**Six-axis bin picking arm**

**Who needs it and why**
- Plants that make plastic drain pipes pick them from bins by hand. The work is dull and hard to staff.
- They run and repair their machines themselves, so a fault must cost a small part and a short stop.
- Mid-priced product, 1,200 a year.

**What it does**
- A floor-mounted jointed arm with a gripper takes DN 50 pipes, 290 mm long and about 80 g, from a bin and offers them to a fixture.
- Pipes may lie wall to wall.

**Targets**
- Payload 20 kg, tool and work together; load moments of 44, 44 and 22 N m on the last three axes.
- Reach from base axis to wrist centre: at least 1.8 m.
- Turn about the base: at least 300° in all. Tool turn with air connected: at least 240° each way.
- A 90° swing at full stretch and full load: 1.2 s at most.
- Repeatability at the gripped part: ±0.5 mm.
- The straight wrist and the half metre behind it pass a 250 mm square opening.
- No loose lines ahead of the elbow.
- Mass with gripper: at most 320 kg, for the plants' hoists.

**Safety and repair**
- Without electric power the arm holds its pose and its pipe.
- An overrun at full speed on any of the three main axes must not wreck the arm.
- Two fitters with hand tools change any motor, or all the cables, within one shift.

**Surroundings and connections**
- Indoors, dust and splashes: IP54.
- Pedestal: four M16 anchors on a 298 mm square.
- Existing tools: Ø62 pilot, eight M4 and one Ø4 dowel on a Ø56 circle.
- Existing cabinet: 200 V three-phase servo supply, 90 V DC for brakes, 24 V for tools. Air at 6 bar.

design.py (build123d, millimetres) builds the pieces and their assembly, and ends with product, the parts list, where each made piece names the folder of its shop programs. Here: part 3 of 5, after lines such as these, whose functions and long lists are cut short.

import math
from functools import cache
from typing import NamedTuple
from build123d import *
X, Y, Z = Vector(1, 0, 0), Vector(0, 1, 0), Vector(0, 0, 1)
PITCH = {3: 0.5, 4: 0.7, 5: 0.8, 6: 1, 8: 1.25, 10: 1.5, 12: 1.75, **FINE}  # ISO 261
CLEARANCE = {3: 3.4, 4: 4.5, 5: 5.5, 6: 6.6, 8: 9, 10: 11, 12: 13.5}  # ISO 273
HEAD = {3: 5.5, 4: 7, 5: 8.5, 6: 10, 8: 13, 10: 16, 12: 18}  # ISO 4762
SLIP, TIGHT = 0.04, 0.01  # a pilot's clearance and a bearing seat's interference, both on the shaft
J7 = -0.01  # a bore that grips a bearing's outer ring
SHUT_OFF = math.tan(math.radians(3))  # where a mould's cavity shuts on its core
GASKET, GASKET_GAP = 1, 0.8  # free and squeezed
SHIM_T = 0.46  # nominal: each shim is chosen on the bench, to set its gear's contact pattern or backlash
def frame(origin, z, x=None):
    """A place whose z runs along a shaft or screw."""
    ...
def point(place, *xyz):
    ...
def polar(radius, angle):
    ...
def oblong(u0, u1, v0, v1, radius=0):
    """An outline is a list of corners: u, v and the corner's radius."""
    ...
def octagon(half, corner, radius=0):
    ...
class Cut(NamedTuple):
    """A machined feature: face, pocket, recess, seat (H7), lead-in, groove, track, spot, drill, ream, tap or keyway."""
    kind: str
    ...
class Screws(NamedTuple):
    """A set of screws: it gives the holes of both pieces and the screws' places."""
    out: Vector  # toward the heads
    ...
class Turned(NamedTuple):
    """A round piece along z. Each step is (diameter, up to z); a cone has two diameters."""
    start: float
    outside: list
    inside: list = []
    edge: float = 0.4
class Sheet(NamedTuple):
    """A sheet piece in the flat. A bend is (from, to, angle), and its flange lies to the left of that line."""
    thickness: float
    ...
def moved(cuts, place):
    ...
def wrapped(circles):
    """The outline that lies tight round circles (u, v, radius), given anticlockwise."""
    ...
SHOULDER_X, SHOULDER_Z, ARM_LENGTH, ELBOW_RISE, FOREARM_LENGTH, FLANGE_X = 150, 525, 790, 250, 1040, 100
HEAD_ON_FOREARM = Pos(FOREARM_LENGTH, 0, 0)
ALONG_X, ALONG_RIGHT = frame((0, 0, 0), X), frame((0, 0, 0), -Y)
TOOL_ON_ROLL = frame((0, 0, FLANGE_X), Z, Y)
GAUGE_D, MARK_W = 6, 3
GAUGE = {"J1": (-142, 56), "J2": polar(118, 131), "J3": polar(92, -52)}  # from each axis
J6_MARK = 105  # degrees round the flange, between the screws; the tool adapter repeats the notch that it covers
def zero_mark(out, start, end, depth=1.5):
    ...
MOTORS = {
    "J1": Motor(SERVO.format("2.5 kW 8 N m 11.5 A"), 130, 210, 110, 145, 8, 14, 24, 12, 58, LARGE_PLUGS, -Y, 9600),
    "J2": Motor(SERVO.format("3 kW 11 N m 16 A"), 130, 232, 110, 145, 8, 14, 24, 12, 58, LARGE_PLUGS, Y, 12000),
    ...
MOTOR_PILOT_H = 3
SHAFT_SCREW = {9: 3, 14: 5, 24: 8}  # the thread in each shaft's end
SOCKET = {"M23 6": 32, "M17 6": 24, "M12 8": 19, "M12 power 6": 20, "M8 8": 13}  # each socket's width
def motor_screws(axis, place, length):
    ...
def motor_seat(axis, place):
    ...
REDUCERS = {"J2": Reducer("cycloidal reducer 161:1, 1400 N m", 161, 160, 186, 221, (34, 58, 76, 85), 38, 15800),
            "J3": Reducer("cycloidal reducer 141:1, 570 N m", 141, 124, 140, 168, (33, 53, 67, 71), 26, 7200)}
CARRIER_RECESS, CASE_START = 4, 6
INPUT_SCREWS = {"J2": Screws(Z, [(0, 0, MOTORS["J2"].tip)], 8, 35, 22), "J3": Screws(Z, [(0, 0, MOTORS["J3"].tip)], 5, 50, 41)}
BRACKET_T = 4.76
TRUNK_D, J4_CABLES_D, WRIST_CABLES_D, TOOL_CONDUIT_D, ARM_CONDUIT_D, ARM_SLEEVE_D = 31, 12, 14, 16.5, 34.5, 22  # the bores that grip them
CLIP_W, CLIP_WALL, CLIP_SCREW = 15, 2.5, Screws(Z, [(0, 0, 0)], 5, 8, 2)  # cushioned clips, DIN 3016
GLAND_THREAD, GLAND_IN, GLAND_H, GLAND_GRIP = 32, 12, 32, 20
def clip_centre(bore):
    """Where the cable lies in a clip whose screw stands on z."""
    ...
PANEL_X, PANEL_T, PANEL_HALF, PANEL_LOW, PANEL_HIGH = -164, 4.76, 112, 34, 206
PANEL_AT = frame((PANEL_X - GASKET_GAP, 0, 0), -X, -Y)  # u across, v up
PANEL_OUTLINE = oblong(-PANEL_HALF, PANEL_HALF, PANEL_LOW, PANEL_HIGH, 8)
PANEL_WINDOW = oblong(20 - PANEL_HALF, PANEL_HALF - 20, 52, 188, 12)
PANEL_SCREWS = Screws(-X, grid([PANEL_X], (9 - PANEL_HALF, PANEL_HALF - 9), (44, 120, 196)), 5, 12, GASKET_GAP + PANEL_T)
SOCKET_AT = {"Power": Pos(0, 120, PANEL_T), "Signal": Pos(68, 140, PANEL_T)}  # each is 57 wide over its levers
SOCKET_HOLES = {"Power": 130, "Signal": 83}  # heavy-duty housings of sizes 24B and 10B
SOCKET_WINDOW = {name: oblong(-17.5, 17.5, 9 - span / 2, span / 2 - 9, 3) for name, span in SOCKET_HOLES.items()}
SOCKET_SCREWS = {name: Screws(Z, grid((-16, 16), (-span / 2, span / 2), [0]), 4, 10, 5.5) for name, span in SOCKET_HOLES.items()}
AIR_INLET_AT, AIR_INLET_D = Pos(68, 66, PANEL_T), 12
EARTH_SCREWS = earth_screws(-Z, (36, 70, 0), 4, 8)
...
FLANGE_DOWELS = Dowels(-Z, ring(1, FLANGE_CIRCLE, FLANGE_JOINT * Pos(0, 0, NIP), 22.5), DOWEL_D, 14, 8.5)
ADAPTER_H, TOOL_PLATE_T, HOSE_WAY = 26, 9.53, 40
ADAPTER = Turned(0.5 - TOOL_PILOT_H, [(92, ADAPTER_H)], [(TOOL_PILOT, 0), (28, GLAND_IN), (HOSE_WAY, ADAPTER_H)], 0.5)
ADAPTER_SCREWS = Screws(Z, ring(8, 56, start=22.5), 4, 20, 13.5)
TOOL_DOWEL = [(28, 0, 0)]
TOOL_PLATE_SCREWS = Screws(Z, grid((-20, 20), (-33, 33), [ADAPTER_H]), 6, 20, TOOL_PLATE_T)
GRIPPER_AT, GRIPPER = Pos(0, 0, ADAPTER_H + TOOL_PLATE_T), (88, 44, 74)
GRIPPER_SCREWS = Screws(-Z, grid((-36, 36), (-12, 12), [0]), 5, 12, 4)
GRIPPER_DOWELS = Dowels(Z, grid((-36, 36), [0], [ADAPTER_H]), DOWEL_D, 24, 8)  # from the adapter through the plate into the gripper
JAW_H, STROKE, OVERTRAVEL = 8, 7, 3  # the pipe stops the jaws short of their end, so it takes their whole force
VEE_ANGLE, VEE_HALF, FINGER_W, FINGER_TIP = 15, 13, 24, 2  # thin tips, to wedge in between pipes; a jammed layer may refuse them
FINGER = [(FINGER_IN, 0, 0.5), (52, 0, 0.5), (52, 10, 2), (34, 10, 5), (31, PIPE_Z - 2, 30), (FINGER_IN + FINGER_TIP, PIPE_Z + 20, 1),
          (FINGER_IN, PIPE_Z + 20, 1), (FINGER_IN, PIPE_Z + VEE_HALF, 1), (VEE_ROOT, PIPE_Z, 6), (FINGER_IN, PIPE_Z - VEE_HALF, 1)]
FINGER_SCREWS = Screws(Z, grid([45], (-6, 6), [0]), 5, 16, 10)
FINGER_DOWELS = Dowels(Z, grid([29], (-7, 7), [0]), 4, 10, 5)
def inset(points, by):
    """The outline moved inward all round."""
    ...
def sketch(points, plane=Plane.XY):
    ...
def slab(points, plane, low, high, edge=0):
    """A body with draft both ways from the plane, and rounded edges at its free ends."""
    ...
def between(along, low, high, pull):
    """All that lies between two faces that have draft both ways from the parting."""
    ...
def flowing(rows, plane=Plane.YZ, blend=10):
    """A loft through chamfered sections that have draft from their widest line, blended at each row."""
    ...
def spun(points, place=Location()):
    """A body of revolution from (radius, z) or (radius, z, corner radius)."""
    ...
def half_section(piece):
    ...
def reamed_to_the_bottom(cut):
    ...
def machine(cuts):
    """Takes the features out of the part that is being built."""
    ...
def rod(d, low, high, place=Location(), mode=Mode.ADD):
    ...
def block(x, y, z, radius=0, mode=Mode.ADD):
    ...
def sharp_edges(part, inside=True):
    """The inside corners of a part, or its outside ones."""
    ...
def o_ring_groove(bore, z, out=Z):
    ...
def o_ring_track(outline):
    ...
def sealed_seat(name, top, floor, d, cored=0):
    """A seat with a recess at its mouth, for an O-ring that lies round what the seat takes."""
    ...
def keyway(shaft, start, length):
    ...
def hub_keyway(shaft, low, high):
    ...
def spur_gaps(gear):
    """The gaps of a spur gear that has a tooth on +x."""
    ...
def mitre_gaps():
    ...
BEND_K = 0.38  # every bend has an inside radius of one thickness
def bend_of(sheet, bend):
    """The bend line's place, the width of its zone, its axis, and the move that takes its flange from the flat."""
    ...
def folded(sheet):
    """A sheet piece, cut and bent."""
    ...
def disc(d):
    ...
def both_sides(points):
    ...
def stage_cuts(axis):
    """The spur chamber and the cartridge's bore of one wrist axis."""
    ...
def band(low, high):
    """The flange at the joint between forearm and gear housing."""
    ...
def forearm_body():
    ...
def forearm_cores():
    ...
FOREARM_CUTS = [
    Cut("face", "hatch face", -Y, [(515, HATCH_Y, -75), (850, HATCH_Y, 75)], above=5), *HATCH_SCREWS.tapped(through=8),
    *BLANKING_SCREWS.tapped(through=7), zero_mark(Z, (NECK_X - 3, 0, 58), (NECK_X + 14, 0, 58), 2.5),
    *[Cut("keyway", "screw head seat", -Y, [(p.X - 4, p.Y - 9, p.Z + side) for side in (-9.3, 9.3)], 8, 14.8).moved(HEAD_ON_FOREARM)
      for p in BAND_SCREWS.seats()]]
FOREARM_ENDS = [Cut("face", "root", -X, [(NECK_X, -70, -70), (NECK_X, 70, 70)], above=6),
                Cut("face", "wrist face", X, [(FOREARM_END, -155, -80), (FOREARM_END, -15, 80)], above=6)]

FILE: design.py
FOREARM_JIG_CUTS = [
    Cut("spot", "passage", -X, [(NECK_X, 0, 0)], PASSAGE, 33), *moved(FOREARM_SCREWS.tapped() + FOREARM_DOWELS.holes(), ALONG_X),
    Cut("spot", "guide tube seat", X, [(850, 0, 0)], GUIDE_D + 0.2, 46),
    *moved([*HOUSING_SCREWS.tapped(),
            Cut("drill", "M6 clearance", X, [p - X * MOTOR_PLATE_T for p in BAND_SCREWS.at], CLEARANCE[6], FOREARM_BAND_T + 2, through=True)], HEAD_ON_FOREARM),
    Cut("ream", "dowel holes", X, [(FOREARM_END, p.Y, p.Z) for p in BAND_DOWELS], DOWEL_D, DOWEL_DEPTH)]


def make_forearm():
    with BuildPart() as forearm:
        add(forearm_body())
        add(forearm_cores(), mode=Mode.SUBTRACT)
        machine([*FOREARM_CUTS, *FOREARM_ENDS, *map(reamed_to_the_bottom, FOREARM_JIG_CUTS)])
    return forearm.part


@cache
def gear_housing_body():
    nose = BARREL[0][0]
    with BuildPart() as body:
        extrude(sketch([BARREL[0], (nose + 1, 0, 0), *BARREL[1:5], (-nose - 1, 0, 0), *BARREL[5:]], Plane.XZ.offset(50)), 100, dir=-Y)
        add(between(-Y, INNER_Y - 4.5, OUTER_Y + 4.5, Z), mode=Mode.INTERSECT)
        add(flowing(HOUSING_ROWS, blend=6))
        add(band(GEAR_FACE_X - 4.5, GEAR_FACE_X + BAND_T + 1))
        fillet(sharp_edges(body.part), 3)
    return body.part


@cache
def gear_housing_cores():
    with BuildPart() as core:
        add(spun([(0, 20), (42, 30, 3), (42, 84, 3), (56, 84, 3), (56, 170, 3), (0, 184)], ALONG_RIGHT))
        for axis in ("J5", "J6"):
            rod(CARTRIDGE_D - 8, -20, 115, STAGE[axis])
    return [core.part]


GEAR_HOUSING_CUTS = [
    *moved([Cut("face", "cover face", Z, [(80, -80, OUTER_Y), (-80, 80, OUTER_Y)], above=6),
            Cut("pocket", "gear room", Z, [(0, 0, OUTER_Y)], GEAR_ROOM_D, 50, cored=108),
            Cut("pocket", "gear room floor", Z, [(0, 0, OUTER_Y - 50)], GEAR_ROOM_D, OUTER_Y - 50 - GEAR_FLOOR_Y, cored=80),
            Cut("seat", "bearing seat", Z, [(0, 0, GEAR_FLOOR_Y)], ROLLER_BEARING[1], GEAR_FLOOR_Y - J5_BEARING_Y, cored=80),
            Cut("pocket", "hub way", Z, [(0, 0, J5_BEARING_Y)], 90, 4, cored=80),
            *[cut._replace(depth=CLAMP_RING_THREAD) for cut in CLAMP_RING_SCREWS.tapped()],
            Cut("face", "wrist face", -Z, [(80, -80, INNER_Y), (-80, 80, INNER_Y)], above=6),
            Cut("seat", "seal seat", -Z, [(0, 0, INNER_Y)], LIP_SEAL[1], LIP_SEAL[2], cored=80)], ALONG_RIGHT),
    *GEAR_COVER_SCREWS.tapped(), zero_mark(Y, (-55, -INNER_Y, 0), (-70, -INNER_Y, 0)),
    Cut("face", "motor plate face", -X, [(GEAR_FACE_X, -155, -80), (GEAR_FACE_X, -15, 80)], above=6),
    *stage_cuts("J5"), *stage_cuts("J6"), *WRIST_PLATE_SCREWS.tapped(), *BAND_SCREWS.tapped(through=BAND_T),
    Cut("ream", "dowel holes", -X, BAND_DOWELS, DOWEL_D, DOWEL_DEPTH),
    Cut("drill", "M6 clearance", -X, [p + X * MOTOR_PLATE_T for p in HOUSING_SCREWS.at], CLEARANCE[6], BAND_T + 1, through=True),
    *[Cut("keyway", "screw head seat", Z * math.copysign(1, p.Z), [(p.X + 4, p.Y + side, math.copysign(BAND_HALF + 1, p.Z)) for side in (-9.3, 9.3)], 8, 13.8)
      for p in HOUSING_SCREWS.seats()]]


def make_gear_housing():
    with BuildPart() as housing:
        add(gear_housing_body())
        add(gear_housing_cores(), mode=Mode.SUBTRACT)
        machine(GEAR_HOUSING_CUTS)
    return housing.part


@cache
def wrist_body_body():
    with BuildPart() as barrel:
        add(spun([(0, 5), (36, 5), (WRIST_R, 40, 14), (WRIST_R, 80), (0, 80)], ALONG_X))
        add(between(X, WRIST_BARREL[0] - 1, WRIST_BARREL[1] + 4, Z), mode=Mode.INTERSECT)
    with BuildPart() as body:
        add(spun([(0, 20), (42, 20), (WRIST_R - 1, 36, 8), (WRIST_R - 1, 70), (0, 70)], ALONG_RIGHT))
        extrude(sketch([(-21, -42, 0), (-21, 42, 0), (-36, WRIST_R - 2, 8), (-70, WRIST_R - 2, 0), (-70, 2 - WRIST_R, 0), (-36, 2 - WRIST_R, 8)],
                       Plane.YZ), 62, dir=X)
        add(between(-Y, WRIST_DISC[0] - 1, WRIST_DISC[1] + 4, Z), mode=Mode.INTERSECT)
        add(between(X, -80, 60, Z), mode=Mode.INTERSECT)
        add(barrel.part)
        fillet(sharp_edges(body.part), 4)
    return body.part


@cache
def wrist_body_cores():
    with BuildPart() as core:
        add(spun([(0, 33), (42, 33, 3), (42, 100, 3), (0, 111)], ALONG_X))
        add(spun([(0, 36), (41, 36, 3), (41, 90, 3), (0, 101)], ALONG_RIGHT))
    return [core.part]


WRIST_BODY_CUTS = [
    *moved([Cut("face", "cap face", Z, [(-72, -72, WRIST_BARREL[1]), (72, 72, WRIST_BARREL[1])], above=6),
            *sealed_seat("bearing seat", J6_CAP.start, J6_SHIM_X, ROLLER_BEARING[1], cored=80),
            Cut("pocket", "J6 gear room", Z, [(0, 0, J6_SHIM_X)], MITRE_ROOM_D, J6_SHIM_X - J6_SEAL_X - J6_SEAL[2]),
            Cut("seat", "seal seat", Z, [(0, 0, J6_SEAL_X + J6_SEAL[2])], J6_SEAL[1], J6_SEAL[2]),
            Cut("pocket", "passage", Z, [(0, 0, J6_SEAL_X)], 57, 9),
            *J6_CAP_SCREWS.tapped()], ALONG_X),
    *moved([Cut("pocket", "hub face", Z, [(0, 0, WRIST_DISC[1])], 118, above=6, cored=78),
            *sealed_seat("hub pilot and gear room", WRIST_DISC[1], MITRE.start - 1, MITRE_ROOM_D),
            *J5_HUB_SCREWS.tapped(), zero_mark(Z, (-55.5, 0, WRIST_DISC[1]), (-63, 0, WRIST_DISC[1]), 4)], ALONG_RIGHT)]


def make_wrist_body():
    with BuildPart() as wrist:
        add(wrist_body_body())
        add(wrist_body_cores(), mode=Mode.SUBTRACT)
        machine(WRIST_BODY_CUTS)
    return wrist.part


# ================================================================ moulded covers
def ears(screws):
    return [slab(oblong(p[0] - 13, p[0] + 13, p[1] - 13, p[1] + 13, 6), Plane.XY, 0, COVER_WALL) for p in screws.at]


def ear_holes(screws):
    return [Solid.make_cylinder(EAR_HOLE_D / 2, COVER_WALL + 1, Plane(Vector(p) - Z)) for p in screws.at]


def notch(u0, u1, high, plane, depth):
    """An opening in a cover's wall, open toward the rim. Its sides and its outer end lean, as the mould shuts on them."""
    lean = high * SHUT_OFF
    with BuildPart() as opening:
        extrude(sketch([(u0, 0, 0), (u1, 0, 0), (u1 - lean, high, 8), (u0 + lean, high, 8)], plane), depth, dir=plane.z_dir)
        split(bisect_by=Plane(plane.offset(depth - 1).origin, z_dir=plane.z_dir + Z * SHUT_OFF), keep=Keep.BOTTOM)
    return opening.part


@cache
def turret_cover_body(wall=0):
    with BuildPart() as body:
        for plan, high, edge in ((HOOD_REAR, HOOD_REAR_H, HOOD_EDGE), (HOOD_FRONT, HOOD_FRONT_H, HOOD_EDGE - 4),
                                 (HOOD_PANEL, HOOD_PANEL_H, 6), (HOOD_MOUTH, HOOD_MOUTH_H, 5)):
            add(slab(inset(plan, wall), Plane.XY, 0, high - wall, edge - wall))
        if not wall:
            add(ears(HOOD_SCREWS))
        fillet(sharp_edges(body.part), wall or HOOD_BLEND)
    return body.part


def turret_cover_notches():
    return [notch(SHOULDER_X - 78, SHOULDER_X + 78, 200, Plane.XZ.offset(-62), 41),  # for the J2 motor
            notch(EXIT_X - 34, EXIT_X + 38, 92, Plane.XZ.offset(30), 42),  # for the harness
            notch(-47, 26.5, 110, Plane.YZ, 31)]  # for the cheek


def turret_cover_holes():
    return ear_holes(HOOD_SCREWS) + ear_holes(HOOD_TOP_SCREWS)


def turret_cover_field():
    with BuildPart() as field:
        extrude(sketch(HOOD_FIELD, Plane.XZ.offset(50)), 100, dir=-Y)
        add(slab(inset(HOOD_PANEL, HOOD_FIELD_DEPTH), Plane.XY, 0, HOOD_PANEL_H), mode=Mode.SUBTRACT)
    return field.part


def make_turret_cover():
    with BuildPart() as cover:
        add(turret_cover_body())
        add(turret_cover_body(COVER_WALL), mode=Mode.SUBTRACT)
        add([*turret_cover_notches(), *turret_cover_holes(), turret_cover_field()], mode=Mode.SUBTRACT)
    return cover.part


@cache
def elbow_cover_body(wall=0):
    with BuildPart() as body:
        add(slab(inset(ELBOW_COVER, wall), Plane.XY, 0, ELBOW_COVER_H - wall, 16 - wall))
        if not wall:
            add(ears(ELBOW_COVER_SCREWS))
    return body.part


def elbow_cover_notches():
    return [notch(33, 79, 192, Plane.XZ.offset(45), 21)]  # the slot passes the motor's plugs


def elbow_cover_holes():
    half = GATE_POCKET_W / 2
    return [*ear_holes(ELBOW_COVER_SCREWS), slab(oblong(-half, half, -half, half), Plane(ELBOW_COVER_GATE), 0, GATE_POCKET_DEPTH)]


def make_elbow_cover():
    with BuildPart() as cover:
        add(elbow_cover_body())
        add(elbow_cover_body(COVER_WALL), mode=Mode.SUBTRACT)
        add(elbow_cover_notches() + elbow_cover_holes(), mode=Mode.SUBTRACT)
    return cover.part


# ================================================================ turned pieces
def turned(piece, cuts=()):
    with BuildPart() as part:
        revolve(half_section(piece), Axis.Z)
        machine(cuts)
    return part.part


def make_cable_tube():
    return turned(CABLE_TUBE)


def make_guide_tube():
    return turned(GUIDE_TUBE)


STOP_DOG_CUTS = moved([Cut("spot", "start for the drill", Y, DOG_SCREWS.at, 10, above=1), *DOG_SCREWS.tapped()], DOG_AT.inverse())


def make_stop_dog():
    with BuildPart() as dog:
        revolve(half_section(STOP_DOG), Axis.Z)
        for side in (-1, 1):
            flat = oblong(side * BLADE_T / 2, side * DOG_D, -BLADE_LENGTH - 2 * BLADE_ROOT_R, BLADE_TOP, BLADE_ROOT_R)
            extrude(sketch(flat, Plane.YZ), DOG_D, both=True, mode=Mode.SUBTRACT)
        machine(STOP_DOG_CUTS)
    return dog.part


def make_j1_buffer():
    return turned(J1_BUFFER)


WAIST_RUN_OUT = 10  # both flanks rise at 45 degrees, out past the blank
J2_WAIST = [(J2_ROOT[0] + WAIST_RUN_OUT, J2_ROOT[1] - WAIST_RUN_OUT, 0), J2_ROOT, J2_NECK, (J2_NECK[0] + WAIST_RUN_OUT, J2_NECK[1] + WAIST_RUN_OUT, 0)]
J2_BUFFER_CUTS = J2_BUFFERS._replace(out=Z, at=[(0, 0, -J2_SEATED)]).clear(sunk=J2_SEATED + J2_BUFFER_H - J2_BUFFERS.grip)


@cache
def make_j2_buffer():
    with BuildPart() as pin:
        revolve(half_section(J2_BUFFER_BLANK), Axis.Z)
        revolve(sketch(J2_WAIST, Plane.XZ), Axis.Z, mode=Mode.SUBTRACT)
        machine(J2_BUFFER_CUTS)
    return pin.part


J3_RUN_OUT = 13  # the root's flank is square, so that all of the shank bears in its seat
J3_WAIST = [(J3_ROOT[0] + J3_RUN_OUT, J3_ROOT[1], 0), J3_ROOT, J3_NECK, (J3_NECK[0] + J3_RUN_OUT, J3_NECK[1] + J3_RUN_OUT, 0)]
J3_BUFFER_CUTS = J3_BUFFER_SCREW.tapped()


def make_buffer():
    with BuildPart() as pin:
        revolve(half_section(J3_BUFFER_BLANK), Axis.Z)
        revolve(sketch(J3_WAIST, Plane.XZ), Axis.Z, mode=Mode.SUBTRACT)
        machine(J3_BUFFER_CUTS)
    return pin.part


def make_j1_end_plate():
    return turned(J1_END_PLATE)


@cache
def make_wheel_end_plate():
    return turned(WHEEL_END_PLATE)


@cache
def make_pinion_end_plate():
    return turned(PINION_END_PLATE)


def make_cross_end_plate():
    return turned(CROSS_END_PLATE)


J4_SLEEVE_CUTS = moved([Cut("drill", "M5 clearance", -Z, J4_CLAMP_SCREWS.at, CLEARANCE[5], J4_SLEEVE_T, through=True),
                        *J4_SLEEVE_DOWELS._replace(out=Z).hole_and_slot(through=J4_SLEEVE_T)], Pos(0, 0, -J4_SLEEVE_T))  # from the flange's free face


def make_j4_bearing_sleeve():
    return turned(J4_SLEEVE, J4_SLEEVE_CUTS)


SPINDLE_CUTS = [*J4_RING_SCREWS.clear(), Cut("drill", "M6 clearance", Z, FOREARM_SCREWS.at, CLEARANCE[6], FOREARM_SCREWS.grip, through=True),
                *FOREARM_DOWELS.seats()]


def make_j4_spindle():
    return turned(SPINDLE, SPINDLE_CUTS)


def make_seal_sleeve():
    return turned(SEAL_SLEEVE)


J4_COVER_BLANK = Turned(J4_BACK, [(226, ROLL_FROM), (J4_COVER_PILOT - J4_COVER_PLAY, ROLL_FROM + 7)],
                        [(112, J4_BACK + 1), (91, J4_SEAL_X[0]), (LIP_SEAL[1], J4_SEAL_X[0] + LIP_SEAL[2]), (106, ROLL_FROM + 7)])
J4_COVER_CUTS = [o_ring_groove(170, ROLL_FROM), *J4_COVER_SCREWS.clear(sunk=6.5), *BRACKET_SCREWS.moved(ROLL_BRACKET_AT).tapped()]
J4_COVER_JIG_CUTS = J4_PLUGS.tapped(through=J4_COVER_T + 7)


def make_j4_cover():
    with BuildPart() as cover:
        revolve(half_section(J4_COVER_BLANK), Axis.Z)
        extrude(sketch(J4_COVER), ROLL_TO, dir=Z, mode=Mode.INTERSECT)
        machine(J4_COVER_CUTS + J4_COVER_JIG_CUTS)
    return cover.part


def cartridge_outline(radius):
    return oblong(-CARTRIDGE_FLATS, CARTRIDGE_FLATS, -CARTRIDGE_FLATS, CARTRIDGE_FLATS, radius)


@cache
def make_pinion_cartridge():
    with BuildPart() as cartridge:
        revolve(half_section(CARTRIDGE), Axis.Z)
        extrude(sketch(cartridge_outline(0)), CARTRIDGE_LENGTH, dir=Z, mode=Mode.INTERSECT)
        machine(CARTRIDGE_SCREWS.clear())
    return cartridge.part


@cache
def make_pinion_spacer():
    return turned(PINION_SPACER)


KEY_9_START, KEY_LENGTH = 2.5, 10
DRIVE_SHAFT_CUTS = [keyway(9, DRIVE_SHAFT.start + 2, KEY_LENGTH), keyway(9, KEY_9_START, KEY_LENGTH),
                    *PINION_SCREWS.moved(Pos(CENTRES, 0)).tapped()]


def make_drive_shaft():
    return turned(DRIVE_SHAFT, DRIVE_SHAFT_CUTS)


J5_HUB_CUTS = [*J5_HUB_SCREWS.clear(sunk=4.2), *J5_RING_SCREWS.tapped(), *J5_RING_DOWELS.seats()]


def make_j5_hub():
    return turned(J5_HUB, J5_HUB_CUTS)


def make_cross_spacer():
    return turned(CROSS_SPACER)


J6_CAP_CUTS = [*J6_CAP_SCREWS.clear(), zero_mark(Z, *[(*polar(r, J6_MARK), J6_CAP.outside[0][1]) for r in (52, 62)], 1)]


def make_j6_cap():
    return turned(J6_CAP, J6_CAP_CUTS)


FLANGE_CUTS = [*FLANGE_SCREWS.clear(sunk=4.5), zero_mark(Z, *[(*polar(r, J6_MARK), FLANGE_FACE) for r in (33, 39)], 1),
               *FLANGE_SCREWS.o_ring_seats(-Z), *FLANGE_DOWELS.seats(),
               *moved([*ADAPTER_SCREWS.tapped(), Cut("ream", "dowel hole", Z, TOOL_DOWEL, 4, 6)], TOOL_ON_ROLL)]


def make_flange():
    return turned(FLANGE, FLANGE_CUTS)


ADAPTER_CUTS = [*ADAPTER_SCREWS.clear(sunk=12.5), *TOOL_PLATE_SCREWS.tapped(), *GRIPPER_DOWELS.seats(),
                zero_mark(-Z, *[(*polar(r, J6_MARK), FLANGE_X + ADAPTER.start) for r in (43, 50)], 2).moved(TOOL_ON_ROLL.inverse()),
                Cut("ream", "dowel hole", -Z, TOOL_DOWEL, 4, 6.5), Cut("tap", "gland thread", -Z, [(0, 0, 0)], GLAND_THREAD, GLAND_IN, through=True)]


def make_tool_adapter():
    return turned(ADAPTER, ADAPTER_CUTS)


# ================================================================ gears
def spur_gear(blank, gear, shaft=0, cuts=()):
    with BuildPart() as part:
        revolve(half_section(blank), Axis.Z)
        extrude(spur_gaps(gear), gear.end - gear.start, dir=Z, mode=Mode.SUBTRACT)
        if shaft:
            hub_keyway(shaft, blank.start, blank.outside[-1][1])
        machine(cuts)
    return part.part


def make_j1_wheel():
    return spur_gear(J1_WHEEL_BLANK, J1_WHEEL, cuts=J1_WHEEL_SCREWS.clear())


def make_j1_pinion():
    return spur_gear(J1_PINION_BLANK, J1_PINION, 24)


@cache
def make_wrist_pinion():
    return spur_gear(PINION_BLANK, PINION, 9)


@cache
def make_wrist_wheel():
    return spur_gear(WHEEL_BLANK, WHEEL, 12)


# ================================================================ milled pieces
STOP_BLOCK_CUTS = BLOCK_SCREWS.clear(sunk=STOP_BLOCK_H - BLOCK_SCREWS.grip)
J3_BLOCK_CUTS = J3_BLOCK_SCREWS.clear(sunk=J3_BLOCK_H - J3_BLOCK_SCREWS.grip) + J3_BLOCK_DOWELS.hole_and_slot(through=J3_BLOCK_H)


def make_stop_block():
    with BuildPart() as stop:
        extrude(sketch(STOP_BLOCK), STOP_BLOCK_H, dir=Z)
        machine(STOP_BLOCK_CUTS)
    return stop.part


def make_j3_stop_block():
    with BuildPart() as stop:
        extrude(sketch(J3_BLOCK), J3_BLOCK_H, dir=Z)
        machine(J3_BLOCK_CUTS)
    return stop.part

def motor_mount(axis, way_d=23, way_depth=MOTOR_PLATE_T + 1):
    at = WRIST_MOTOR_AT[axis]
    return [motor_seat(axis, at), Cut("spot", "shaft way", -Z, [(0, 0, 0)], way_d, way_depth).moved(at),
            *WRIST_MOTOR_SCREWS[axis].tapped()]


def head_room(axis):
    return Cut("spot", "room for the wheel's screw", Z, [(0, 0, 0)], 11, 5).moved(STAGE[axis])


def chamber_track(plate, wheels, pinions):
    circles = [(STAGE[axis], WHEEL_TRACK_R) for axis in wheels] + [(ROTOR_AT[axis], PINION_TRACK_R) for axis in pinions]
    return wrapped([(*tuple(point(plate.inverse(), at.position))[:2], radius) for at, radius in circles])


ROTOR_AT = {axis: stage * Pos(-CENTRES, 0) for axis, stage in STAGE.items()}  # the motor's line, on the housing's face
J4_TRACK, WRIST_TRACK = chamber_track(J4_PLATE_AT, ["J4"], ["J4"]), chamber_track(WRIST_PLATE_AT, ["J5", "J6"], ["J6", "J5"])
J4_PLATE_CUTS = moved([*motor_mount("J4"), head_room("J4"), *J4_PLATE_SCREWS.clear(), *J4_PLATE_DOWELS.hole_and_slot()],
                      J4_PLATE_AT.inverse()) + [o_ring_track(J4_TRACK)]


def make_j4_motor_plate():
    with BuildPart() as plate:
        extrude(sketch(J4_PLATE), MOTOR_PLATE_T, dir=-Z)
        machine(J4_PLATE_CUTS)
    return plate.part


WRIST_PLATE_CUTS = moved([
    *motor_mount("J6"), *WRIST_PLATE_SCREWS.clear(sunk=4.5), *moved(MOTOR_STAND_SCREWS.clear(sunk=5.5) + STAND_DOWELS.holes(), STAND_AT),
    Cut("drill", "M6 clearance", -X, HOUSING_SCREWS.at + [p - X * MOTOR_PLATE_T for p in BAND_SCREWS.at], CLEARANCE[6], MOTOR_PLATE_T, through=True),
    Cut("ream", "dowel holes", X, BAND_DOWELS, DOWEL_D, MOTOR_PLATE_T, through=True), head_room("J5"), head_room("J6"),
    *moved([Cut("seat", "bearing seat", Z, [(0, 0, 0)], SHAFT_BEARING[1] + J7, SHAFT_BEARING[2]),
            Cut("spot", "shaft way", Z, [(0, 0, 0)], 18, MOTOR_PLATE_T + 1),
            Cut("seat", "seal seat", Z, [(0, 0, -SHAFT_BEARING[2])], SHAFT_SEAL[1], SHAFT_SEAL[2] + 1)], ROTOR_AT["J5"])], WRIST_PLATE_AT.inverse())
WRIST_PLATE_CUTS.append(o_ring_track(WRIST_TRACK))


def make_wrist_motor_plate():
    with BuildPart() as plate:
        extrude(sketch(BAND), MOTOR_PLATE_T, dir=-Z)
        machine(WRIST_PLATE_CUTS)
    return plate.part


MOTOR_STAND_CUTS = [
    *moved([*motor_mount("J5", 28, STAND_BEARING_Z), *CLIP_PLATE_SCREWS.moved(CLIP_PLATE_AT).tapped()], STAND_AT.inverse()),
    Cut("seat", "bearing seat", -Z, [(0, 0, STAND_BEARING_Z)], SHAFT_BEARING[1] + J7, SHAFT_BEARING[2] + 0.5),
    Cut("drill", "shaft way", Z, [(0, 0, FAR_MOTOR)], 16, FAR_MOTOR - STAND_BEARING_Z - SHAFT_BEARING[2], through=True),
    Cut("drill", "key ways to the coupling", -X, [p - X * 30 for p in COUPLING_SCREWS], 6, 24),
    *MOTOR_STAND_SCREWS.tapped(), *WET_STAND_SCREWS.o_ring_seats(Z), *STAND_DOWELS.seats()]


def make_motor_stand():
    with BuildPart() as stand:
        extrude(sketch(MOTOR_STAND, Plane.XZ), MOTOR_STAND_W / 2, both=True)
        machine(MOTOR_STAND_CUTS)
    return stand.part


TOOL_PLATE = octagon(45, 26, 6)
TOOL_PLATE_CUTS = [Cut("spot", "hose way", -Z, [(0, 0, -TOOL_PLATE_T)], HOSE_WAY, TOOL_PLATE_T + 0.5),
                   *GRIPPER_SCREWS.clear(sunk=TOOL_PLATE_T - GRIPPER_SCREWS.grip),
                   *moved(TOOL_PLATE_SCREWS.clear() + GRIPPER_DOWELS.hole_and_slot(through=TOOL_PLATE_T), GRIPPER_AT.inverse())]


def make_tool_plate():
    with BuildPart() as plate:
        extrude(sketch(TOOL_PLATE), TOOL_PLATE_T, dir=-Z)
        machine(TOOL_PLATE_CUTS)
    return plate.part


FINGER_CUTS = [Cut("drill", "M5 clearance", -Z, FINGER_SCREWS.at, CLEARANCE[5], FINGER_SCREWS.grip, through=True), *FINGER_DOWELS.holes()]


@cache
def make_finger():
    with BuildPart() as finger:
        extrude(sketch(FINGER, Plane.XZ), FINGER_W / 2, both=True)
        machine(FINGER_CUTS)
    return finger.part


# ================================================================ sheet pieces
def shifted(points, place):
    return [(u + place.position.X, v + place.position.Y, r) for u, v, r in points]


def bend_line(face, thickness):
    """Where a right-angled bend lies in the flat, for its flange's outer face to stand there."""
    return face - 2 * thickness + math.pi / 4 * thickness * (1 + BEND_K)


PANEL_GASKET = Sheet(GASKET, PANEL_OUTLINE, PANEL_SCREWS.within(PANEL_AT).pierced(), [PANEL_WINDOW])
CONNECTOR_PANEL = Sheet(PANEL_T, PANEL_OUTLINE,
                        [*PANEL_GASKET.holes, *[(at.position.X, at.position.Y, d) for at, d in ((AIR_INLET_AT, AIR_INLET_D + 0.4), (BATTERY_AT, 20))]],
                        [shifted(SOCKET_WINDOW[name], at) for name, at in SOCKET_AT.items()])
CONNECTOR_PANEL_CUTS = [cut for screws in (*[SOCKET_SCREWS[name].moved(at) for name, at in SOCKET_AT.items()], BATTERY_SCREWS.moved(BATTERY_AT), EARTH_SCREWS)
                        for cut in screws.tapped(through=PANEL_T)]
BASE_FLOOR = Sheet(BASE_FLOOR_T, disc(BASE_FLOOR_D), BASE_FLOOR_SCREWS.pierced())

# From a clip at the base's wall the harness runs free, in a coil round the J1 axis and up it, to a clip on the cable stand
TRUNK_CLIP = clip_centre(TRUNK_D)
BASE_BEND = bend_line(116, BRACKET_T)
BASE_BRACKET = Sheet(BRACKET_T, oblong(35, BASE_BEND + 130, -34, 34, 5), bends=[((BASE_BEND, 34), (BASE_BEND, -34), -90)])
BASE_CLIP_AT = bend_of(BASE_BRACKET, BASE_BRACKET.bends[0])[3] * frame((BASE_BEND + 92, 0, 0), -Z)
BASE_BRACKET_CUTS = [cut for screws in (BASE_BRACKET_SCREWS.within(BASE_BRACKET_AT), CLIP_SCREW.moved(BASE_CLIP_AT))
                     for cut in screws.tapped(through=BRACKET_T)]

EXIT_BEND = ((EXIT_X + 44, EXIT_Y), (EXIT_X - 44, EXIT_Y), -EXIT_DIP)
COVER_FLOOR = Sheet(FLOOR_T, [(-44, -62, 4), (-44, 30, 4), (-68, 44, 4), (-68, 182, 6), (68, 182, 6), (68, 30, 4), (242, 30, 30), (242, 66, 6),
                              (262, 76, 6), (262, 104, 6), (242, 114, 6), (242, 265, 30), (194, 265, 6), (184, 285, 6), (-24, 285, 6),
                              (-34, 263, 6), (-90, 261, 60), (-175, 161, 60), (-175, 44, 6), (-196, 34, 6), (-196, 6, 6), (-175, -4, 6),
                              (EXIT_X - 44, -62, 20), (EXIT_X - 44, EXIT_Y - 29, 4), (EXIT_X + 44, EXIT_Y - 29, 4), (EXIT_X + 44, -62, 4)],
                    [*FLOOR_SCREWS.pierced(), *STAND_SCREWS.pierced(), (*GAUGE["J1"], GAUGE_D + 3)], bends=[EXIT_BEND])
FLOOR_AT = Pos(0, 0, DECK_Z)
EXIT_ON_FLOOR = bend_of(COVER_FLOOR, EXIT_BEND)[3] * Pos(EXIT_X, EXIT_Y - 17, FLOOR_T)
EXIT_AT = FLOOR_AT * EXIT_ON_FLOOR
EXIT_SCREWS = Screws(Z, CLAMP_HOLES, 6, 50, 2 * CLAMP[2])
COVER_FLOOR_CUTS = [*HOOD_SCREWS.moved(Pos(0, 0, FLOOR_T)).tapped(through=FLOOR_T), *EXIT_SCREWS.moved(EXIT_ON_FLOOR).tapped(through=FLOOR_T)]

CABLE_STAND_AT = HOOD_AT * frame((0, TRUNK_CLIP.Z + BRACKET_T, 0), -Y)  # its web; v runs up
FOOT_BEND, TOP_BEND = -bend_line(0, BRACKET_T), bend_line(HOOD_REAR_H - COVER_WALL, BRACKET_T)
CABLE_STAND = Sheet(BRACKET_T, [(-104, FOOT_BEND - 42, 4), (-50, FOOT_BEND - 42, 4), (-50, 24, 6), (4, 128, 6), (4, 172, 6), (-12, 200, 6),
                                (-12, TOP_BEND + 23, 4), (-62, TOP_BEND + 23, 4), (-62, 140, 6), (-104, 30, 6)],
                    [(p.X, FOOT_BEND - bend_line(CABLE_STAND_AT.position.Y - p.Y, BRACKET_T), CLEARANCE[6]) for p in STAND_SCREWS.at],
                    bends=[((-50, FOOT_BEND), (-104, FOOT_BEND), 90), ((-62, TOP_BEND), (-12, TOP_BEND), -90)])
TURRET_CLIP_AT = Pos(-TRUNK_CLIP.X, 164, BRACKET_T)
CABLE_STAND_CUTS = [cut for screws in (HOOD_TOP_SCREWS.moved(HOOD_AT).within(CABLE_STAND_AT), CLIP_SCREW.moved(TURRET_CLIP_AT))
                    for cut in screws.tapped(through=BRACKET_T)]

COVER_BEND, COVER_FROM, COVER_TO = bend_line(46, ARM_COVER_T), ARM_CLAMP_Z[0] - 22, ARM_CLAMP_Z[1] + 16
ARM_COVER = Sheet(ARM_COVER_T, both_sides([(38, COVER_FROM - 52, 8), (38, COVER_FROM, 1), (COVER_BEND + 38, COVER_FROM, 5), (COVER_BEND + 38, COVER_TO, 5)]),
                  ARM_COVER_SCREWS.within(ARM_COVER_AT).pierced(),
                  bends=[((38, COVER_FROM - 8), (-38, COVER_FROM - 8), -5),
                         ((COVER_BEND, COVER_TO), (COVER_BEND, COVER_FROM), -90), ((-COVER_BEND, COVER_FROM), (-COVER_BEND, COVER_TO), -90)])

GUARD_BENDS, GUARD_Z = (-bend_line(42, GUARD_T), bend_line(84, GUARD_T)), (-82, 60)
MOTOR_GUARD = Sheet(GUARD_T, [(GUARD_BENDS[0] - 64, GUARD_Z[0], 12), (GUARD_BENDS[1] + 64, GUARD_Z[0], 12), (GUARD_BENDS[1] + 64, GUARD_Z[1], 5),
                              (70, GUARD_Z[1], 3), (62, 106, 6), (-32, 106, 6), (-32, GUARD_Z[1], 2), (GUARD_BENDS[0] - 64, GUARD_Z[1], 5)],
                    GUARD_SCREWS.within(GUARD_AT).pierced(),
                    bends=[((GUARD_BENDS[0], GUARD_Z[0]), (GUARD_BENDS[0], GUARD_Z[1]), -90),
                           ((GUARD_BENDS[1], GUARD_Z[1]), (GUARD_BENDS[1], GUARD_Z[0]), -90)])

ELBOW_BEND, ELBOW_PAD = ((16, 21), (16, -21), 35), Pos(78, 30, BRACKET_T)
ELBOW_BRACKET = Sheet(BRACKET_T, [(-10, -21, 5), (24, -21, 5), *shifted(oblong(-CLAMP[1] / 2, CLAMP[1] / 2, -CLAMP[0] / 2, CLAMP[0] / 2, 4), ELBOW_PAD),
                                  (24, 21, 5), (-10, 21, 5)], ELBOW_BRACKET_SCREWS.pierced(), bends=[ELBOW_BEND])
ELBOW_CLAMP_AT = bend_of(ELBOW_BRACKET, ELBOW_BEND)[3] * ELBOW_PAD * Rot(0, 0, 90)
ELBOW_BRACKET_CUTS = EXIT_SCREWS.moved(ELBOW_CLAMP_AT).tapped(through=BRACKET_T)

ROLL_BEND = bend_line(ROLL_BRACKET_REACH, BRACKET_T)
ROLL_BRACKET = Sheet(BRACKET_T, both_sides([(16, -7, 3), (16, 7, 3), (8, 7, 2), (8, ROLL_BEND + 66, 3)]), BRACKET_SCREWS.pierced(),
                     bends=[((-8, ROLL_BEND), (8, ROLL_BEND), 90)])
ROLL_CLIPS_AT = [bend_of(ROLL_BRACKET, ROLL_BRACKET.bends[0])[3] * at  # the wrist motors' cables on one side, the tool conduit on the other
                 for at in (Pos(0, ROLL_BEND + 56, BRACKET_T), frame((0, ROLL_BEND + 36, 0), -Z))]
ROLL_BRACKET_CUTS = [cut for at in ROLL_CLIPS_AT for cut in CLIP_SCREW.moved(at).tapped(through=BRACKET_T)]
# The clip lies under the motor stand, so that the wrist motors' cables stay on the J4 axis until they are abreast of it
CLIP_BEND = -bend_line(37.5, CLIP_PLATE_T)
CLIP_PLATE = Sheet(CLIP_PLATE_T, oblong(9, 41, CLIP_BEND - 45, -2, 4), CLIP_PLATE_SCREWS.pierced(), bends=[((41, CLIP_BEND), (9, CLIP_BEND), -90)])
FOREARM_CLIP_AT = bend_of(CLIP_PLATE, CLIP_PLATE.bends[0])[3] * frame((19, CLIP_BEND - 36, CLIP_PLATE_T), Z, -X)
CLIP_PLATE_CUTS = CLIP_SCREW.moved(FOREARM_CLIP_AT).tapped(through=CLIP_PLATE_T)
VALVE_PLATE = Sheet(FLOOR_T, oblong(-62, 50, -34, 76, 6), VALVE_PLATE_SCREWS.pierced())
VALVE_PLATE_CUTS = VALVE_SCREWS.moved(VALVE_AT).within(VALVE_PLATE_AT).tapped(through=FLOOR_T)
FOREARM_COVER = Sheet(HATCH_T, HATCH, HATCH_SCREWS.within(HATCH_AT).pierced())
FOREARM_GASKET = FOREARM_COVER._replace(thickness=GASKET, windows=[HATCH_WINDOW])
GEAR_COVER = Sheet(GEAR_COVER_T, inset(BARREL, 1), GEAR_COVER_SCREWS.within(GEAR_COVER_AT).pierced())
GEAR_COVER_CUTS = OIL_PLUGS.tapped(through=GEAR_COVER_T) + SIGHT_GLASS.tapped(through=GEAR_COVER_T)
GEAR_GASKET = Sheet(GASKET, GEAR_COVER.outline, [*GEAR_COVER.holes, (0, 0, GEAR_ROOM_D)])
CLAMP_RING = Sheet(CLAMP_RING_T, disc(GEAR_ROOM_D - 0.6), [*CLAMP_RING_SCREWS.pierced(), (0, 0, 90.5)])
J4_CLAMP_RING, J4_CLAMP_AT = Sheet(J4_CLAMP_T, disc(J4_CLAMP_D), [(0, 0, 119)]), Pos(0, 0, J4_BEARING_X - J4_CLAMP_T)
J4_CLAMP_RING_CUTS = J4_CLAMP_SCREWS.within(J4_CLAMP_AT).clear()
SHIM = Sheet(SHIM_T, cartridge_outline(19.5), [*CARTRIDGE_SCREWS.pierced(), (0, 0, CARTRIDGE_D + 0.5)])
J4_RING_SHIM = Sheet(SHIM_T, disc(124), [*J4_RING_SCREWS.pierced(), (0, 0, 97.5)])
J5_RING_SHIM = Sheet(SHIM_T, disc(85), [*J5_RING_SCREWS.pierced(), *[(p.X, p.Y, CLEARANCE[J5_RING_DOWELS.d]) for p in J5_RING_DOWELS.at], (0, 0, 46.5)])
CROSS_SHIM = Sheet(SHIM_T, disc(25), [(0, 0, CROSS_BEARING[0] + 0.3)])  # one behind the cross shaft's gear, one under the J6 ring
J6_SHIM = Sheet(SHIM_T, disc(ROLLER_BEARING[1] - 0.4), [(0, 0, MITRE_ROOM_D)])


def sheet_piece(sheet, cuts=()):
    with BuildPart() as piece:
        add(folded(sheet))
        machine(cuts)
    return piece.part


def make_connector_panel():
    return sheet_piece(CONNECTOR_PANEL, CONNECTOR_PANEL_CUTS)


def make_panel_gasket():
    return sheet_piece(PANEL_GASKET)


def make_cover_floor():
    return sheet_piece(COVER_FLOOR, COVER_FLOOR_CUTS)


def make_base_floor():
    return sheet_piece(BASE_FLOOR)


def make_base_bracket():
    return sheet_piece(BASE_BRACKET, BASE_BRACKET_CUTS)


def make_cable_stand():
    return sheet_piece(CABLE_STAND, CABLE_STAND_CUTS)


def make_arm_cover():
    return sheet_piece(ARM_COVER)


def make_motor_guard():
    return sheet_piece(MOTOR_GUARD)


def make_elbow_bracket():
    return sheet_piece(ELBOW_BRACKET, ELBOW_BRACKET_CUTS)


def make_roll_bracket():
    return sheet_piece(ROLL_BRACKET, ROLL_BRACKET_CUTS)


def make_clip_plate():
    return sheet_piece(CLIP_PLATE, CLIP_PLATE_CUTS)


def make_valve_plate():
    return sheet_piece(VALVE_PLATE, VALVE_PLATE_CUTS)


def make_forearm_cover():
    return sheet_piece(FOREARM_COVER)


def make_forearm_gasket():
    return sheet_piece(FOREARM_GASKET)


def make_gear_cover():
    return sheet_piece(GEAR_COVER, GEAR_COVER_CUTS)


def make_gear_gasket():
    return sheet_piece(GEAR_GASKET)


def make_clamp_ring():
    return sheet_piece(CLAMP_RING)


def make_j4_clamp_ring():
    return sheet_piece(J4_CLAMP_RING, J4_CLAMP_RING_CUTS)


@cache
def make_shim():
    return sheet_piece(SHIM)


def make_j4_ring_shim():
    return sheet_piece(J4_RING_SHIM)


def make_j5_ring_shim():
    return sheet_piece(J5_RING_SHIM)


@cache
def make_cross_shim():
    return sheet_piece(CROSS_SHIM)


def make_j6_shim():
    return sheet_piece(J6_SHIM)


# ================================================================ bought units
def thread(at, direction, size, depth, male=False, pitch=None):
    return {"male": male, "d": size, "pitch": pitch or PITCH[size], "from": Vector(at), "to": Vector(at) + direction * depth}


def threads_for(*sets):
    """The tapped holes that a bought unit comes with."""
    return [thread(p, -cut.out, cut.d, cut.depth) for screws in sets for cut in screws.tapped() for p in cut.at]


def bore_threads(threads):
    add([Solid.make_cylinder(t["d"] / 2, (t["to"] - t["from"]).length, Plane(t["from"], z_dir=t["to"] - t["from"])) for t in threads],
        mode=Mode.SUBTRACT)


def journal(motor):
    return round(1.25 * motor.shaft + 0.4)


def encoder_start(motor):
    return -round(0.85 * motor.length)


def socket_centre(motor, which):
    """The middle of the power (0) or the encoder (1) socket, on the motor's +x side."""
    width = SOCKET[motor.plugs[which]]
    aside = motor.mouth.Z * (0.65 * motor.square - width) / 2 * (-1 if which else 1)
    return Vector((motor.square + width) / 2, aside, (encoder_start(motor) - motor.length) / 2 if which else -0.7 * motor.length)


def add_socket(motor, which):
    centre, half = socket_centre(motor, which), SOCKET[motor.plugs[which]] / 2
    block((0.39 * motor.square, centre.X + half), (centre.Y - half, centre.Y + half), (centre.Z - half, centre.Z + half), half / 4)


def make_motor_stator(axis):
    motor = MOTORS[axis]
    half = motor.square / 2
    with BuildPart() as stator:
        block((-half, half), (-half, half), (-motor.flange, 0), half / 7)
        extrude(sketch(octagon(half, 0.62 * half, 3)), -encoder_start(motor), dir=-Z)
        revolve(half_section(Turned(-1, [(motor.pilot - SLIP, MOTOR_PILOT_H)])), Axis.Z)
        add_socket(motor, 0)
        rod(journal(motor) + 0.1, -motor.length, MOTOR_PILOT_H, mode=Mode.SUBTRACT)
        rod(half + 1, -0.55 * motor.length - 1, -0.15 * motor.length + 1, mode=Mode.SUBTRACT)
        rod(1.5 * half, encoder_start(motor), -0.65 * motor.length, mode=Mode.SUBTRACT)
        machine([o_ring_groove(motor.pilot + 2, 0), *motor_screws(axis, Location(), 0).clear()])
    return stator.part


def motor_key(motor):
    """Where the key starts on a motor's shaft, and its length."""
    return motor.shoulder + KEY_9_START, {9: KEY_LENGTH, 14: 18, 24: 40}[motor.shaft]


def rotor_threads(motor):
    return [thread((0, 0, motor.tip), -Z, SHAFT_SCREW[motor.shaft], 2.5 * SHAFT_SCREW[motor.shaft])]


def make_motor_rotor(axis):
    motor = MOTORS[axis]
    steps = [(journal(motor), -0.55 * motor.length), (motor.square / 2, -0.15 * motor.length), (journal(motor), motor.shoulder),
             (motor.shaft - SLIP / 2, motor.tip)]
    with BuildPart() as rotor:
        revolve(half_section(Turned(encoder_start(motor) - 8, steps, edge=0.3)), Axis.Z)
        machine([keyway(motor.shaft, *motor_key(motor))])
        bore_threads(rotor_threads(motor))
    return rotor.part


def make_motor_brake(axis):
    motor = MOTORS[axis]
    return turned(Turned(encoder_start(motor), [(0.75 * motor.square, -0.65 * motor.length)], [(journal(motor) + 0.4, -0.65 * motor.length)]))


def make_motor_encoder(axis):
    motor = MOTORS[axis]
    with BuildPart() as cap:
        extrude(sketch(octagon(0.46 * motor.square, 0.22 * motor.square, 6), Plane.XY.offset(-motor.length)), motor.length + encoder_start(motor), dir=Z)
        chamfer(cap.edges().group_by(Axis.Z)[0], 2)
        add_socket(motor, 1)
        rod(journal(motor) + 1, encoder_start(motor) - 9, 0, mode=Mode.SUBTRACT)
    return cap.part


CARRIER_THREADS = {"J2": threads_for(J2_CARRIER_SCREWS.within(J2_CARRIER_AT)), "J3": threads_for(J3_CARRIER_SCREWS.within(J3_CARRIER_AT))}
MOTOR_WALL = {"J2": CHEEK_Y + CHEEK_RIGHT, "J3": WEB_Y + WEB_RIGHT}


def make_reducer_carrier(axis):
    """The carrier's two flanges, one on each side of the cycloid discs."""
    unit = REDUCERS[axis]
    pins_from, _, pins_to, end = unit.levels
    with BuildPart() as carrier:
        for low, high in ((0, pins_from - 12), (pins_to - 12, end)):
            revolve(half_section(Turned(low, [(unit.carrier - SLIP, high)], [(unit.sleeve + 2, high)])), Axis.Z)
        machine([o_ring_groove(MOTORS[axis].pilot + 2, 0, -Z)])
        bore_threads(CARRIER_THREADS[axis])
    return carrier.part


def make_reducer_case(axis):
    """The pin case with the cycloid discs."""
    unit = REDUCERS[axis]
    low, high, end, _ = unit.levels
    return turned(Turned(CASE_START, [(unit.barrel, low), (unit.flange, high), (unit.barrel - SLIP, end)],
                         [(unit.carrier + 0.1, low - 11.9), (unit.sleeve + 2, end - 12.1), (unit.carrier + 0.1, end)], 0.8),
                  [o_ring_groove(unit.barrel + 1, high), *CASE_SCREWS[axis].within(CASE_AT[axis]).clear()])

def make_input_gear(axis):
    """It sits on the motor's shaft and reaches the planets at the reducer's far end."""
    motor, unit, screws = MOTORS[axis], REDUCERS[axis], INPUT_SCREWS[axis]
    end, seat = unit.levels[3] + MOTOR_WALL[axis] - 5, motor.tip + screws.grip
    with BuildPart() as gear:
        revolve(half_section(Turned(motor.shoulder, [(unit.sleeve, end - 28), (unit.sleeve - 8, end - 16), (unit.sleeve - 1, end)],
                                    [(motor.shaft, motor.tip + 2), (CLEARANCE[screws.size], seat), (HEAD[screws.size] + 2, end)])), Axis.Z)
        hub_keyway(motor.shaft, motor.shoulder, motor.tip)
    return gear.part


def make_j1_carrier():
    # The room between the cycloid discs is drawn as a groove, and the gaps round the crankshafts as holes
    seat, (low, high) = J1_BEARING_Z[0], J1_DISC_ROOM
    outside = [(J1_CARRIER_D - SLIP, 22), (J1_CARRIER_D - 12, low), (J1_CIRCLE + 6, high), (J1_CARRIER_D - 12, 46), (J1_CARRIER_D - SLIP, J1_CARRIER_H)]
    return turned(Turned(0, outside, [(72, seat - 2), (94, seat), (J1_BEARING[1] + J7, J1_CARRIER_H)]),
                  [*[o_ring_groove(bore, 0, -Z) for bore in (75, 112, 160)], *J1_CARRIER_SCREWS.within(J1_AT).clear(sunk=21),
                   Cut("drill", "grease inlets", Z, J1_INLETS, 10, J1_CARRIER_H - high + 2), Cut("drill", "grease outlet", -Z, [J1_OUTLET], 10, low + 2)])


J1_CASE_THREADS = threads_for(TURRET_SCREWS.within(J1_AT))
CENTRE_GEAR_THREADS = threads_for(J1_WHEEL_SCREWS.moved(J1_WHEEL_AT))


def make_j1_case():
    with BuildPart() as case:
        revolve(half_section(Turned(CASE_START, [(J1_CASE_D - 8, 30), (J1_CASE_D, J1_FACE), (J1_PILOT_D - SLIP, J1_FACE + J1_PILOT_H)],
                                    [(J1_CARRIER_D + 0.1, 22.1), (J1_CARRIER_D - 11.8, 45.9), (J1_CARRIER_D + 0.1, J1_FACE + J1_PILOT_H)], 1)), Axis.Z)
        machine([o_ring_groove(226, J1_FACE)])
        bore_threads(J1_CASE_THREADS)
    return case.part


def make_j1_centre_gear():
    low, high = J1_BEARING_Z
    steps = [(80 + TIGHT, low + 10), (86, low + 12), (98, low + 24), (86, J1_WHEEL_Z - 14), (120, J1_WHEEL_Z), (86 - SLIP, high), (80 + TIGHT, high + 10)]
    with BuildPart() as gear:
        revolve(half_section(Turned(low, steps, [(73, high + 10)])), Axis.Z)
        bore_threads(CENTRE_GEAR_THREADS)
    return gear.part


RING_THREADS = {"J4": threads_for(J4_RING_SCREWS), "J5": [], "J6": []}
WHEEL_KEY_START = WHEEL_Z + 2


def make_hypoid_pinion(axis):
    # The bought hypoid pairs are drawn without their teeth
    (head, start, end), front = HYPOID_HEAD[axis], CARTRIDGE_Z + CARTRIDGE_LENGTH
    steps = [(12 - SLIP / 2, CARTRIDGE_Z + 0.3), (15 + TIGHT, front), (20.5, front + 4), (13, start), (head, head - 3, end)]
    with BuildPart() as pinion:
        revolve(half_section(Turned(WHEEL_Z + 0.5, steps, edge=0.3)), Axis.Z)
        machine([keyway(12, WHEEL_KEY_START, KEY_LENGTH)])
        bore_threads(threads_for(WHEEL_SCREWS))
    return pinion.part


def make_hypoid_ring(axis):
    with BuildPart() as gear:
        revolve(half_section(HYPOID_RING[axis]), Axis.Z)
        if axis == "J4":
            bore_threads(RING_THREADS[axis])
        elif axis == "J5":
            machine(J5_RING_SCREWS.clear() + J5_RING_DOWELS.slots(through=J5_RING_SCREWS.grip))
        else:
            extrude(spline(), CROSS_END, dir=Z, mode=Mode.SUBTRACT)
    return gear.part


def spline():
    """The section of the cross shaft's end, where it leaves the bearing."""
    tooth = ((SPLINE_ROOT, -0.32), (SPLINE_TIP, -0.14), (SPLINE_TIP, 0.14), (SPLINE_ROOT, 0.32))
    return sketch([(*polar(d / 2, 360 * (k + share) / SPLINE_TEETH), 0) for k in range(SPLINE_TEETH) for d, share in tooth],
                  Plane.XY.offset(CROSS_SHAFT.outside[-1][1] - 1))


def make_cross_shaft():
    with BuildPart() as shaft:
        revolve(half_section(CROSS_SHAFT), Axis.Z)
        add(mitre_gaps(), mode=Mode.SUBTRACT)
        extrude(spline(), CROSS_END - spline().center().Z, dir=Z)
        bore_threads(threads_for(CROSS_SCREWS))
    return shaft.part


def make_j6_mitre_gear():
    with BuildPart() as gear:
        revolve(half_section(J6_GEAR), Axis.Z)
        add(mitre_gaps(), mode=Mode.SUBTRACT)
        machine(FLANGE_DOWELS.slots())
        bore_threads(threads_for(FLANGE_SCREWS))
    return gear.part


def make_coupling():
    # Two slit hubs with their clamp screws and the preloaded spider between them are drawn as one
    with BuildPart() as coupling:
        revolve(half_section(COUPLING), Axis.Z)
        hub_keyway(9, COUPLING.start, COUPLING.outside[-1][1])
        for p in COUPLING_SCREWS:
            rod(HEAD[3], 5, 13, frame(p, -X), Mode.SUBTRACT)
    return coupling.part


def make_socket(name):
    """A heavy-duty bulkhead housing with its gasket, crimp insert and two locking levers."""
    half, screws = SOCKET_HOLES[name] / 2, SOCKET_SCREWS[name]
    with BuildPart() as socket:
        block((-21.5, 21.5), (-half - 5, half + 5), (0, screws.grip), 4)
        block((-21, 21), (5 - half, half - 5), (0, 29), 5)
        for end in (-1, 1):
            pivot, handle = end * (half - 22), end * (half + 10)
            rod(7, -28.5, 28.5, frame((0, pivot, 16), X))
            rod(8, -28.5, 28.5, frame((0, handle, 26), X))
            for x in (-27, 24):
                extrude(sketch(wrapped([(pivot, 16, 8), (handle, 26, 5)]), Plane.YZ.offset(x)), 3, dir=X)
        extrude(sketch(SOCKET_WINDOW[name], Plane.XY.offset(12)), 17, dir=Z, mode=Mode.SUBTRACT)
        extrude(sketch(inset(SOCKET_WINDOW[name], 0.5)), 10, dir=-Z)
        machine(screws.clear())
    return socket.part


def make_air_inlet():
    with BuildPart() as inlet:
        with BuildSketch():
            RegularPolygon(8.5, 6, major_radius=False)
        extrude(amount=12)
        rod(AIR_INLET_D, -16, 0)
        rod(6, -16, 12, mode=Mode.SUBTRACT)
    return inlet.part


def make_inlet_nut():
    with BuildPart() as nut:
        with BuildSketch():
            RegularPolygon(9, 6, major_radius=False)
            Circle(AIR_INLET_D / 2, mode=Mode.SUBTRACT)
        extrude(amount=6)
    return nut.part


def make_battery_case():
    length, width, height = BATTERY_CASE
    with BuildPart() as case:
        block((-length / 2, length / 2), (-width / 2, width / 2), (0, height), 5)
        block((-2 * CELL_D - 0.4, 2 * CELL_D + 0.4), (-CELL_LENGTH / 2, CELL_LENGTH / 2), (BATTERY_SCREWS.grip, height), mode=Mode.SUBTRACT)
        rod(19, -8, 0)  # terminal boss
        machine(BATTERY_SCREWS.clear())
        bore_threads(threads_for(LID_SCREWS))
    return case.part


def make_battery_lid():
    length, width, height = BATTERY_CASE
    with BuildPart() as lid:
        block((-length / 2, length / 2), (-width / 2, width / 2), (height, height + LID_T), 5)
        machine(LID_SCREWS.clear())
    return lid.part


@cache
def make_cell():
    return turned(Turned(-CELL_LENGTH / 2, [(CELL_D, CELL_LENGTH / 2 - 1.5), (7, CELL_LENGTH / 2)]))


@cache
def make_eyebolt():
    r = EYEBOLTS.size / 2
    with BuildPart() as eye:
        with Locations(frame((0, 0, 27.5), Y)):
            Torus(21, 6)
        add(spun([(0, -EYEBOLTS.length), (r, -EYEBOLTS.length), (r, 0), (15, 0), (15, 4), (10, 10), (0, 10)]))
    return eye.part


def make_sight_glass():
    with BuildPart() as glass:
        with BuildSketch():
            RegularPolygon(11, 6, major_radius=False)
        extrude(amount=6)
        rod(SIGHT_GLASS.size, -SIGHT_GLASS.length, 0)
        rod(15, 4, 6, mode=Mode.SUBTRACT)
        rod(11, -SIGHT_GLASS.length, 2, mode=Mode.SUBTRACT)
    return glass.part


@cache
def make_clamp_shell(bore):
    length, width, height = CLAMP
    with BuildPart() as shell:
        block((-length / 2, length / 2), (-width / 2, width / 2), (-height, 0), 3)
        rod(bore, -width, width, frame((0, 0, 0), Y), Mode.SUBTRACT)
        with Locations(*CLAMP_HOLES):
            Hole(CLEARANCE[6] / 2)
    return shell.part


@cache
def make_clip(bore):
    centre, half = clip_centre(bore), CLIP_W / 2
    with BuildPart() as clip:
        block((-5.5, centre.X), (1 - half, half - 1), (0, CLIP_SCREW.grip), 2)
        rod(bore + 2 * CLIP_WALL, -half, half, frame(centre, Y))
        rod(bore, -half, half, frame(centre, Y), Mode.SUBTRACT)
        machine(CLIP_SCREW.clear())
    return clip.part


def make_gland(bore):
    """It grips the end of a sleeve or a corrugated conduit."""
    with BuildPart() as gland:
        with BuildSketch():
            RegularPolygon(18, 6, major_radius=False)
            Circle(GLAND_THREAD / 2 - 2, mode=Mode.SUBTRACT)
        extrude(amount=6)
        revolve(half_section(Turned(-GLAND_IN, [(GLAND_THREAD, 5), (GLAND_THREAD + 2, GLAND_H)], [(26, 8), (bore, GLAND_H)], 0.8)), Axis.Z)
    return gland.part


def make_wiper():
    return turned(WIPER)


def make_valve():
    length, width, height = VALVE
    with BuildPart() as valve:
        block((-length / 2, length / 2), (-width / 2, width / 2), (0, height), 3)
        chamfer(valve.edges().group_by(Axis.Z)[-1], 2)
        block((-40, 40), (-32, 32), (0, VALVE_FOOT), 5)
        for x in (-14, 14):  # exhaust silencers
            rod(14, 0, width / 2 + 20, frame((x, 0, 30), -Y))
        machine(VALVE_SCREWS.clear())
    return valve.part


COIL_END = Vector(-VALVE[0] / 2 - 96, 0, 28)


def make_valve_coil():
    back = -VALVE[0] / 2
    with BuildPart() as coil:
        rod(16, 0, back - COIL_END.X, frame((back, 0, COIL_END.Z), -X))
        block((back - 72, back - 16), (-16, 16), (10, 46), 4)
        block((back - 48, back - 18), (-14, 14), (46, 92), 4)
    return coil.part


JAW_LUG, RACK_Y = (14, 34), 5


def make_gripper_body():
    length, width, height = GRIPPER
    with BuildPart() as body:
        block((-length / 2, length / 2), (-width / 2, width / 2), (0, height), 4)
        block((-JAW_LUG[0], JAW_LUG[0]), (-8.05, 8.05), (height - 24.05, height - 18.05), mode=Mode.SUBTRACT)
        for side in (1, -1):
            slot = sorted((side * (JAW_LUG[0] - OVERTRAVEL), side * (JAW_LUG[1] + STROKE)))
            block(slot, (-8.05, 8.05), (height - 24.05, height), mode=Mode.SUBTRACT)
            block(slot, (-12.05, 12.05), (height - 18.05, height - 11.95), mode=Mode.SUBTRACT)
            block((-32, 32), sorted((side * (width / 2 - 4), side * width)), (0, height - 26), 3, Mode.SUBTRACT)
        rod(5.05, height - 34.05, height - 12, mode=Mode.SUBTRACT)
        machine(moved(GRIPPER_DOWELS.hole_and_slot(), GRIPPER_AT.inverse()))
        bore_threads(threads_for(GRIPPER_SCREWS))
    return body.part


def make_gripper_pinion():
    height = GRIPPER[2]
    return turned(Turned(height - 34, [(5, height - 24), (2 * RACK_Y - 0.4, height - 18.1), (5, height - 12.05)]))


JAW_FACE = Pos(0, 0, GRIPPER[2] + JAW_H)
JAW_THREADS = threads_for(FINGER_SCREWS.moved(JAW_FACE))
